**Round glass media bottle, 1000 mL, with screw cap**

**Who needs it and why**
- Laboratories mix, sterilise, store and pour media and buffers in one reusable bottle.
- They want a clean pour and a closure that seals again after many steam cycles.

**Capacity and size**
- Nominal 1000 mL, plus at least 80 mL of air space to the brim.
- Trays, stirrer plates and clamps already in use take a round body of 101 ± 1 mm.
- At most 255 mm tall when closed, to suit autoclave shelves.
- At most 700 g empty, with its closure.

**Must fit**
- GL45 neck and cap to DIN 168-1: 45 mm nominal, 4 mm pitch, neck root 42.3 mm at most.
- 24 mm clear below the rim for other makers' GL45 fittings.
- Bore 30 ± 0.5 mm for funnels, pipettes and dip tubes.

**In use**
- Stands without rocking, and on a 10° slope.
- Level readable from 250 to 700 mL, in steps of 100 mL, within 5%.
- Drains fully at 145° of tilt, with no drips down the outside.
- Opens in three turns or fewer.
- No leak when upside down; survives a hard hand-tightening of 2.5 N·m.

**Environment**
- Steam at 121 °C, repeatedly. The contents must breathe meanwhile with the closure in place.
- Cold storage to −30 °C, contents not frozen.
- Wiped with 70% ethanol and bleach; every wetted surface can be reached for washing.

**Making and cost**
- 200,000 a year, middle price.
- The maker is a laboratory glassworks with a plastics moulding shop.
- Packers assemble by hand; there is no gluing or welding station.

The designer's answer:

**What the bottle has to survive**

Full, the bottle weighs about 1.63 kg, or 16 N in the hand, which is little for glass. Heat and the closure are the harder cases. The closure must seal in any bore from 29.5 to 30.5 mm, take 2.5 N·m, and still seal after steam and cold. I size it for 2.9 N·m, since a strong hand will pass the target.

For the body I compare borosilicate 3.3 with soda-lime glass. A sudden chill of the skin stresses glass by E·α/(1−ν) per kelvin: 64,000 × 3.3e-6 / 0.8 = 0.26 MPa for borosilicate, against about 0.8 MPa for soda-lime. Bottles go in and out of autoclaves, so I choose borosilicate.

**A litre inside 101 mm**

The clamps fix the outside at 101 mm. With a 4 mm wall the room is 93 mm across, and each 100 mL takes 14.7 mm of height. A 5 mm wall would take some 50 mL from the room and add about 110 g, which misses both the air space and the mass limit. So the wall is 4 mm, carried evenly round the shoulder, with 4.5 mm in the floor.

The shoulder angle decides draining and height. At 145° of tilt the axis points 55° below horizontal, so a shoulder 60° from the axis would hold a pool. A slender 15° cone drains well, but for the same capacity the closed bottle grows to about 268 mm. I take 38°: at full tilt its lowest line still falls 17° toward the mouth. The rim then stands at 225 mm. A small step at the shoulder's foot has 1000 mL about 2 mm above it, so it serves as a rough full mark.

The middle of the base is pushed up 3 mm, so the bottle stands on a ring about 84 mm across and cannot rock on a bulge.

At 200,000 a year, about 100 an hour over one shift, working each bottle from tube is too slow. It is blown in a split mould, with a neck ring for the thread and lip and a plunger for the bore, then annealed. That asks for a round body, generous radii and a coarse, round thread. The bead below the thread, 47.4 mm across, gives the take-out tongs a hold; its top lies 24 mm below the rim, as GL45 fittings require.

For the scale, ground lines would start cracks. I print seven enamel lines and an upright, and fire them on. They run from 200 mL at 36.3 mm to 800 mL at 124.6 mm, all on the straight wall, with longer lines at the even hundreds. Numerals belong to the print artwork. So does a warning, to be fired on beside the scale in the same enamel: "Loosen cap before heating. Tighten only when cool." Neither is in the model yet.

**A seal that does not care about the bore**

A loose flat liner is one more wetted piece to wash and lose. A straight plug needs no liner, but if it squeezes 0.2 mm a side in the widest bore, it must squeeze 0.7 mm in the narrowest, nearly 5% of its radius. I choose a conical plug, 20° from the axis, moulded under the cap's top. It wedges against the rounded edge of the bore until the hand's torque stops it. A tight or wide bore only moves the cap up or down by 0.25 / tan 20° = 0.69 mm. The angle is above the friction angle of plastic on glass, about 11° at a friction of 0.2, so the cone lets go when unscrewed.

At that friction, 2.9 N·m gives an axial pull of about 200 N: 5 N·mm per newton goes into the thread and 9 into the cone. Over 2.5 engaged turns, 340 mm of thread, that is 0.6 N per millimetre. One turn would carry it. I keep 2.5 because the cone unloads in the first 50° or so, and gas then escapes while over two turns still hold the cap. The thread's lead angle is 1.6°, far below the friction angle, so it needs no latch.

A low stop ring under the cap's top lands on the glass rim after 1 mm of further travel. Without it, a worn plug would let the top crush whatever forms the pouring edge.

For breathing in the autoclave I weigh a valve against a loosened cap. A valve adds pieces and crevices. Half a turn lifts the cap 2 mm and opens about 0.5 mm round the cone; the gas leaves along the thread, whose made sizes, 44.7 mm on the neck and 45.3 mm in the cap, leave 0.3 mm a side.

The cap is medical-grade polypropylene. Polyethylene is too soft at 121 °C, and PP also bears ethanol and bleach. It is injection-moulded with an unscrewing core and gated in a dimple in the top. The shell is mostly 2 to 3 mm thick; about 1.9 mm is left behind the 40 flutes with the thread at its made size. At 25.5 mm radius the hand must supply 114 N for 2.9 N·m, hence the flutes.

**Cutting off the last drop**

A glass lip has to be rounded, and liquid clings to a rounded edge and runs back under it. A sharp glass edge chips. So the edge goes on a separate PP ring that snaps over the lip. Fitting it inside the bore would steal the 30 mm and the seal's seat; outside, it has room up to the cap's thread crests. Fitted, it is 41.4 mm across, and the crests must clear a 42.3 mm neck root, so they pass.

The ring sits stretched by 0.2 mm a side. Its bead is 0.5 mm a side smaller than the lip, a stretch of 2.7% to pass, which PP takes repeatedly. Its edge is 0.3 mm thick and stands 0.3 mm above the rim, and its top slopes inward so that the last drop runs back. One millimetre is left under its foot for a thumbnail, so it comes off for washing. It is injection-moulded, gated under the foot, and stripped off its core.

**Putting it together**

The annealed, printed bottle stands upright. The ring is pressed on, edge up, until it snaps in; the cap is then screwed down. Nothing is bought in, glued or welded.

**Check against the brief**

- Air space: met at nominal walls. The room holds about 1102 mL to the brim, so 102 mL is left. Walls 0.5 mm thicker all round would use up the margin, so the weight of each gob must be held.
- Body: met at nominal size, 101.1 mm over the enamel; gauged in production.
- Height closed: met, 228.5 mm, or 229.2 mm in the narrowest bore.
- Mass: met. The outside encloses about 1380 mL; less 1102 mL, that is 278 mL × 2.23 = 620 g of glass, and about 633 g with cap and ring.
- GL45 neck, 24 mm clear and 30 mm bore: the bore is met at nominal size. The neck root is drawn at 42.3 mm, its upper limit, and the clear length at just 24 mm, which leaves nothing for the tolerance of the glass. The root must be drawn smaller and the bead lower; all three are gauged in production.
- Standing: rocking and sliding are to be tested; 10° asks for a friction of 0.18 under the base. Tipping on 10° is ruled out: over a 42 mm radius, the centre of gravity would have to be 238 mm up, higher than the bottle.
- Levels within 5%: to be tested with weighed water. The lines are true for nominal walls, but 0.5 mm of wall shifts the volume by 2%, and 1 mm of floor shifts the 200 mL line by 3.4%. At 250 mL the two together take nearly the whole 5%, so limits for wall and floor have to be set first.
- Draining at 145°: met, in that no pool is left; a wet film and a trace in the ring's seam remain. No drips: to be tested.
- Three turns: met, 2.6 turns, or 2.9 with the stop ring landed.
- Leaks and 2.5 N·m: to be tested, before and after steam. The plug's squeeze is 0.2 / 15 = 1.3%.
- Steam at 121 °C and breathing: to be tested. The user must loosen the cap; a shut bottle can burst when heated, and one tightened hot is jammed by the vacuum of cooling. That hazard stays open. The warning planned beside the scale covers both, but it works only if it is heeded. Whether it is enough must be asked of the buyer; if not, the cap needs a vent valve.
- Cold at −30 °C: to be tested. The plug shrinks about 15 × 0.00013 × 50 = 0.1 mm a side, which takes 0.27 mm of travel. With the widest bore that makes 0.96 of the 1 mm available, so a plug that is also wet or has crept may land on its stop too early. That 1 mm must grow before release; the limit of three turns leaves 0.5 mm for it.
- Ethanol, bleach and washing: met by the materials and by the ring and cap coming off.
- Assembly by hand: to be tested. Pressed on straight, the ring may need about 160 N; started from one side, much less.
- Price: not costed.

The ring has its own weak spot. At 121 °C it grows about 0.25 mm a side, loses its grip and lies loose on the lip with half its catch; on the smallest lips I expect far less. It grips again as it cools; how firmly after many steam cycles is to be tested. The drawing must also set the smallest lip allowed, so that the bead still catches when hot.

design.py (build123d, millimetres) builds the pieces and their assembly, and ends with product, the parts list, where each made piece names the folder of its shop programs. Its other words: bodies: what moves as one, the first standing still; joints: a tree, each at 0 in the pose drawn; after: joints that move first; holds_by: the pair that keeps a setting, or hand, or load; flexible: thin and springy; stops: copies that meet at the end of a range; order: each copy with the way it comes from, and how far; show: about six seconds of the product at work; comes_out: pulls right out; bends: pressed aside as the other moves; yearly: how many are made in a year; spec: the ratings, loads, sizes and flows of such a product.

FILE: design.py
"""Round media bottle, 1000 mL: blown borosilicate glass, GL45 cap with a conical plug seal, snap-on pouring ring."""
from math import cos, pi, radians, sin, tan

from build123d import *


def lean(height, angle):
    """How far a face at that angle to the axis runs sideways over that height."""
    return height * tan(radians(angle))


# GL45 to DIN 168-1: round, single start, right hand
# Both halves stand at 45; the neck is 44.7 and the cap 45.3, and a loosened cap vents along that play
THREAD_R, ROOT_R, PITCH = 45 / 2, 42.3 / 2, 4
TURNS = 2.5  # engaged at full depth when shut

# Bottle
BODY_R = 50.5
RIM_Z = 225
WALL, FLOOR = 4, 4.5  # the room holds 1100 mL to the brim
FOOT_R, HEEL_Z = 48, 16
PUSH_UP, PUSH_UP_R = 3, 29
STAND_R = 39
SHOULDER_Z, SHOULDER_ANGLE = 143, 38
STEP_R, STEP_Z, STEP_TOP = 45.5, 152, 154.5  # the step stands near the 1000 mL level
NECK_R = 21
NECK_Z = STEP_TOP + (STEP_R - NECK_R) / lean(1, SHOULDER_ANGLE)
BEAD_R, BEAD_H, BEAD_CONE = 23.7, 2.2, 3.8
BEAD_TOP = RIM_Z - 24  # GL45 neck: 24 clear under the rim
BORE_R, BORE_EDGE = 15, 0.8  # GL45 neck: bore 30, whose rounded edge is the seal's seat
ROOM_R, ROOM_STEP_R = BODY_R - WALL, STEP_R - WALL
DROP = lean(WALL, SHOULDER_ANGLE / 2)  # the shoulder's inside corners lie so far under its outside ones
BORE_Z = STEP_TOP - DROP + (ROOM_STEP_R - BORE_R) / lean(1, SHOULDER_ANGLE)
LEDGE_Z = RIM_Z - 4.7  # leaves 1 under the pouring ring for a thumbnail
THREAD_TOP, CHAMFER = LEDGE_Z, 0.5  # the thread starts through its chamfer
THREAD_END, RUN_OUT = RIM_Z - 20.5, 1.5
LIP_R, LIP_Z, LIP_ROUND = 19.5, RIM_Z - 1.1, 2.5  # round lip that carries the pouring ring
RIM_R, GROOVE_R, GROOVE_Z = 18.8, 19, RIM_Z - 3.2  # where it ends above and below

# Graduations for 200 to 800 mL: lines of fired enamel on the unbroken wall, drawn in relief
TICKS, TICK_ML, TICK_Z = 7, 100, 36.3
TICK_STEP = 1000 * TICK_ML / (pi * ROOM_R ** 2)
TICK_W, ENAMEL = 0.8, 0.1
SCALE_AT, LONG_TICK, SHORT_TICK, SPINE_W = -75.5, 16, 9.5, 1  # degrees round the body
TICK_HEIGHTS = [TICK_Z + i * TICK_STEP for i in range(TICKS)]

# Cap, GL45; its origin is the middle of its mouth
CAP_H, BAND_R, BAND_H, DRAFT = 25, 26.8, 6, 1
GRIP_R, GRIP_DRAFT, EDGE_R = 25.5, 1.5, 1.5
FLUTES, FLUTE_R, FLUTE_DEPTH = 40, 2.6, 0.7
DIMPLE_R, DIMPLE_DEPTH = 2.2, 0.4
CAP_TOP, MOUTH_R, MOUTH_H, INSIDE_FILLET = 2, 24, 4, 0.5
CEILING = CAP_H - CAP_TOP
# The plug is a cone that wedges into the mouth until the hand's torque stops it, so it seats in any bore of 29.5 to 30.5
PLUG_L, PLUG_TIP, PLUG_ANGLE = 4, 0.6, 20
PLUG_PRESS = 0.2  # a side, dry at 2.9 N m, taken up by the plug and the cap's top together
STOP_R, STOP_W, STOP_H = 17.6, 1.2, 0.5  # ring that lands on the rim and spares the pouring edge
TAKE_UP = 1  # travel left before it lands, for a wide bore or a plug that has set
CAP_Z = RIM_Z + TAKE_UP + STOP_H - CEILING
SEAL_R = BORE_R + BORE_EDGE * (1 - cos(radians(PLUG_ANGLE)))  # where the cone touches the glass
SEAL_DEPTH = STOP_H + TAKE_UP + BORE_EDGE * (1 - sin(radians(PLUG_ANGLE)))  # under the ceiling
CAP_THREAD_Z = THREAD_TOP - CHAMFER - TURNS * PITCH - CAP_Z
THREAD_PLAY = 0.3  # a side, in the plain bore under the cap's thread

# Pouring ring; its origin is the middle of its underside. It hugs the lip from above and below
RING_Z, RING_H = RIM_Z - 3.7, 4  # its edge stands 0.3 over the rim
RING_R, RING_FOOT_R, RING_LEAD_R = 19.8, 19.6, 19  # waist, and the flat foot outside and inside
RING_PRESS = 0.2  # a side: it sits stretched on the lip, and its bead catches by 0.5
DRIP_R, DRIP_EDGE, FLARE_Z = 20.5, 0.3, 2.9  # the crests of the cap's thread pass over it

# Half sections of the glass from the axis to the rim, as (radius, height, corner radius)
BOTTLE_OUTSIDE = [
    (0, PUSH_UP, 0), (PUSH_UP_R, PUSH_UP, 10), (STAND_R, 0, 10),  # base
    (FOOT_R, 0, 7), (BODY_R, HEEL_Z, 40),  # heel
    (BODY_R, SHOULDER_Z, 22), (STEP_R, STEP_Z, WALL), (STEP_R, STEP_TOP, 4), (NECK_R, NECK_Z, 15),  # shoulder
    (NECK_R, BEAD_TOP - BEAD_H - BEAD_CONE, 3), (BEAD_R, BEAD_TOP - BEAD_H, 1.5), (BEAD_R, BEAD_TOP, 1.2),  # bead
    (ROOT_R, BEAD_TOP, 0.8), (ROOT_R, THREAD_END - RUN_OUT, 0.8),
    (THREAD_R, THREAD_END, 0), (THREAD_R, THREAD_TOP - CHAMFER, 0), (THREAD_R - CHAMFER, THREAD_TOP, 0),  # thread
    (GROOVE_R, LEDGE_Z, 0.5), (GROOVE_R, GROOVE_Z, 1),  # groove
    (LIP_R, LIP_Z, LIP_ROUND), (RIM_R, RIM_Z, 0.2), (STOP_R, RIM_Z, 0)]  # lip
BOTTLE_INSIDE = [
    (0, PUSH_UP + FLOOR, 0), (PUSH_UP_R, PUSH_UP + FLOOR, 15), (STAND_R, FLOOR, 5),  # floor
    (FOOT_R - WALL, FLOOR, WALL), (ROOM_R, HEEL_Z, 30),  # heel
    (ROOM_R, SHOULDER_Z - DROP, 18), (ROOM_STEP_R, STEP_Z - DROP, WALL), (ROOM_STEP_R, STEP_TOP - DROP, WALL),  # step
    (BORE_R, BORE_Z, 24),  # even shoulder, thickening into the neck
    (BORE_R, RIM_Z, BORE_EDGE), (STOP_R, RIM_Z, 0)]  # mouth


def outline(corners):
    """A line through (radius, height, corner radius)."""
    FilletPolyline([c[:2] for c in corners], radius=[c[2] for c in corners[1:-1]])


def make_bottle():
    scale_plane = Plane.XZ.rotated((0, 0, SCALE_AT))
    with BuildPart() as bottle:
        with BuildSketch(Plane.XZ):
            with BuildLine():
                outline(BOTTLE_OUTSIDE)
                outline(BOTTLE_INSIDE)
                Line((0, PUSH_UP), (0, PUSH_UP + FLOOR))
            make_face()
        revolve()
        # Ticks, the long ones at the even hundreds, and the upright line that joins them
        for heights, arc in ((TICK_HEIGHTS[::2], LONG_TICK), (TICK_HEIGHTS[1::2], SHORT_TICK)):
            with BuildSketch(scale_plane):
                with Locations([(BODY_R, z) for z in heights]):
                    Rectangle(2 * ENAMEL, TICK_W)
            revolve(revolution_arc=arc)
        with BuildSketch(scale_plane):
            with Locations((BODY_R, TICK_Z)):
                Rectangle(2 * ENAMEL, TICK_HEIGHTS[-1] - TICK_Z, align=(Align.CENTER, Align.MIN))
        revolve(revolution_arc=SPINE_W)
    return bottle.part


def make_cap():
    root_r = SEAL_R + PLUG_PRESS + lean(SEAL_DEPTH, PLUG_ANGLE)
    tip_r = root_r - lean(PLUG_L, PLUG_ANGLE)
    with BuildPart() as cap:
        # Shell: band, grip, top, thread and the wider mouth that leads to it
        with BuildSketch(Plane.XZ):
            with BuildLine():
                outline([
                    (0, CAP_H, 0), (GRIP_R - lean(CAP_H - BAND_H, GRIP_DRAFT), CAP_H, EDGE_R), (GRIP_R, BAND_H, 0),
                    (BAND_R - lean(BAND_H, DRAFT), BAND_H, 0.3), (BAND_R, 0, 0),
                    (MOUTH_R, 0, 0), (MOUTH_R - lean(MOUTH_H, DRAFT), MOUTH_H, 0), (THREAD_R + THREAD_PLAY, BAND_H, 0),
                    (THREAD_R, CAP_THREAD_Z, 0), (THREAD_R, CEILING, INSIDE_FILLET), (0, CEILING, 0)])
                Line((0, CEILING), (0, CAP_H))
            make_face()
        revolve()
        # Plug, which narrows to its tip on both faces, and stop ring
        with BuildSketch(Plane.XZ):
            Polygon((root_r, CEILING), (tip_r - PLUG_TIP - lean(PLUG_L, DRAFT), CEILING),
                    (tip_r - PLUG_TIP, CEILING - PLUG_L), (tip_r, CEILING - PLUG_L), align=None)
            with Locations((STOP_R, CEILING - STOP_H / 2)):
                Trapezoid(STOP_W, STOP_H, 90 - PLUG_ANGLE, rotation=180)
        revolve()
        roots = cap.edges().filter_by(GeomType.CIRCLE).filter_by_position(Axis.Z, CEILING - 0.01, CEILING + 0.01)
        fillet(roots.filter_by(lambda edge: edge.radius < LIP_R), INSIDE_FILLET)
        # Flutes
        with BuildSketch(Plane.XY.offset(BAND_H)):
            with PolarLocations(GRIP_R + FLUTE_R - FLUTE_DEPTH, FLUTES):
                Circle(FLUTE_R)
        extrude(amount=CAP_H - BAND_H, taper=-DRAFT, mode=Mode.SUBTRACT)
        # Dimple that sinks the gate's scar
        with BuildSketch(Plane.XY.offset(CAP_H)):
            Circle(DIMPLE_R)
        extrude(amount=-DIMPLE_DEPTH, taper=45, mode=Mode.SUBTRACT)
    return cap.part


def make_pouring_ring():
    with BuildPart() as ring:
        with BuildSketch(Plane.XZ):
            with BuildLine():
                outline([
                    (RING_FOOT_R, 0, 0), (RING_R, FLARE_Z, 0.5), (DRIP_R, RING_H - DRIP_EDGE, 0), (DRIP_R, RING_H, 0),  # drip edge
                    (RIM_R - RING_PRESS, RIM_Z - RING_Z, 0),  # the top drains toward the rim
                    (LIP_R - RING_PRESS, LIP_Z - RING_Z, LIP_ROUND),  # seat
                    (GROOVE_R - RING_PRESS, GROOVE_Z - RING_Z, 0.5), (RING_LEAD_R, 0, 0)])  # snap bead and its lead-in
                Line((RING_LEAD_R, 0), (RING_FOOT_R, 0))
            make_face()
        revolve()
    return ring.part


if __name__ == "__main__":
    assembly = Compound(children=[
        Location((0, 0, 0)) * make_bottle(),  # Bottle-1
        Location((0, 0, RING_Z)) * make_pouring_ring(),  # Pouring ring-1
        Location((0, 0, CAP_Z), (0, 0, 180 / FLUTES)) * make_cap(),  # Cap-1
    ])

NECK_THREAD = {"male": True, "d": 2 * THREAD_R, "pitch": PITCH, "from": [0, 0, THREAD_END], "to": [0, 0, THREAD_TOP]}
CAP_THREAD = {"male": False, "d": 2 * THREAD_R, "pitch": PITCH, "from": [0, 0, CAP_THREAD_Z], "to": [0, 0, RIM_Z - CAP_Z]}
CAP_LIFT = 20
FREE = 360 * (TURNS + CHAMFER / PITCH)  # the cap leaves its thread here
UP = [0, 0, 1]
CAP_ON_NECK, RING_ON_LIP = ["Cap-1", "Bottle-1"], ["Pouring ring-1", "Bottle-1"]
BY_WALL = {"grip": "Bottle-1", "at": [BODY_R, 0, 90], "by": ["weight"], "source": "worked"}
BY_CAP = {"grip": "Cap-1", "at": [GRIP_R, 0, CAP_Z + 15], "hold": "Bottle-1", "by": [CAP_ON_NECK], "source": "worked"}
BY_RING = {"grip": "Pouring ring-1", "hold": "Bottle-1", "by": [RING_ON_LIP], "source": "worked"}
SEATING = 360 * PLUG_PRESS / lean(PITCH, PLUG_ANGLE)  # the plug first touches the glass here, and a cap opened further vents
UNSEAL = [[0, 1900], [10, 1500], [SEATING, 10]]  # breakaway once the PP has relaxed, then the plug unloads

product = {
    "name": "Round media bottle, 1000 mL, GL45",
    "yearly": 200000,
    "pieces": {
        "Bottle": {"folder": "bottle", "material": "borosilicate glass 3.3", "finish": "clear", "threads": [NECK_THREAD]},
        "Pouring ring": {"folder": "pouring_ring", "material": "PP medical", "finish": "white plastic", "flexible": True},
        "Cap": {"folder": "cap", "material": "PP medical", "finish": "#f0a818 plastic", "threads": [CAP_THREAD]}},
    "bodies": {"bottle": ["Bottle-1"], "ring": ["Pouring ring-1"], "cap": ["Cap-1"]},
    "joints": [
        {"name": "cap", "type": "screw", "on": "bottle", "moves": "cap", "at": [0, 0, RIM_Z], "axis": UP,
         "pitch": PITCH, "range": [0, FREE], "comes_out": True, "holds_by": CAP_ON_NECK},
        # The ring snaps on; a thumbnail under its foot eases it off from one side, more lightly than this straight pull
        {"name": "ring", "type": "slide", "on": "bottle", "moves": "ring", "at": [0, 0, RING_Z], "axis": UP,
         "range": [0, RING_H], "after": {"cap": FREE}, "comes_out": True, "holds_by": RING_ON_LIP}],
    "stops": [{"joint": "cap", "at": 0, "between": CAP_ON_NECK}, {"joint": "ring", "at": 0, "between": RING_ON_LIP}],
    "bends": [RING_ON_LIP],
    "order": [{"put": ["Bottle-1"]},
              {"put": ["Pouring ring-1"], "from": UP, "travel": 10},
              {"put": ["Cap-1"], "from": UP, "travel": 30}],
    "show": [{"move": {"cap": FREE}, "seconds": 3}, {"move": {"cap": 0}, "seconds": 3}],
    "spec": {
        "size": [2 * BODY_R, 2 * BODY_R, CAP_Z + CAP_H], "grams": 630,
        "mates": [["Bottle-1", "GL45 neck"], ["Cap-1", "GL45 cap"]],
        "wetted": ["Bottle-1", "Cap-1", "Pouring ring-1"],
        "meets": ["water", "ethanol", "bleach", "autoclave"], "range_c": [-40, 140],  # heated briefly, with the cap loose
        "loads": [{"joint": "cap", "newton_metres": 2.9}],
        "flows": [{"of": "water", "bar": 0.02, "in": [0, 0, NECK_Z], "out": [BAND_R, 0, BEAD_TOP],
                   "open": {"cap": FREE}, "shut": {"cap": 0}}],
        "acts": [
            {"act": "lift", "mate": "bench", "from": 0, "to": 100, **BY_WALL, "curve": [[0, 0], [1, 16], [100, 16]]},  # full
            {"act": "screw cap open", "joint": "cap", "from": 0, "to": FREE, **BY_CAP, "curve": [*UNSEAL, [FREE, 5]]},
            {"act": "lift cap off", "mate": "bench", "from": 0, "to": CAP_LIFT, **BY_CAP, "by": ["weight"],
             "curve": [[0, 0.12], [CAP_LIFT, 0.12]]},
            {"act": "pour", "mate": "beaker", "from": 0, "to": 135, **BY_WALL,
             "curve": [[0, 0], [45, 37], [75, 60], [90, 5], [105, -13], [135, -6]]},  # N mm about the grip, from full
            {"act": "screw cap close", "joint": "cap", "from": FREE, "to": 0, **BY_CAP,
             "source": "worked, up to the 2.9 N m that another maker asks for such a cap",
             "curve": [[FREE, 5], [SEATING, 10], [0, 2900]]},
            {"act": "loosen cap to vent", "joint": "cap", "from": 0, "to": 180, **BY_CAP, "curve": [*UNSEAL, [180, 5]]},
            {"act": "pouring ring off", "joint": "ring", "from": 0, "to": RING_H, **BY_RING, "at": [RING_FOOT_R, 0, RING_Z],
             "curve": [[0, 30], [0.7, 85], [1.8, 55], [2.4, 0], [2.9, -20], [3.4, 0], [RING_H, 0]]},
            {"act": "pouring ring on", "joint": "ring", "from": RING_H, "to": 0, **BY_RING, "at": [RING_R, 0, RING_Z + RING_H],
             "curve": [[RING_H, 0], [3.4, 0], [2.7, 160], [1.8, 80], [0.4, 25], [0, 70]]}]}}
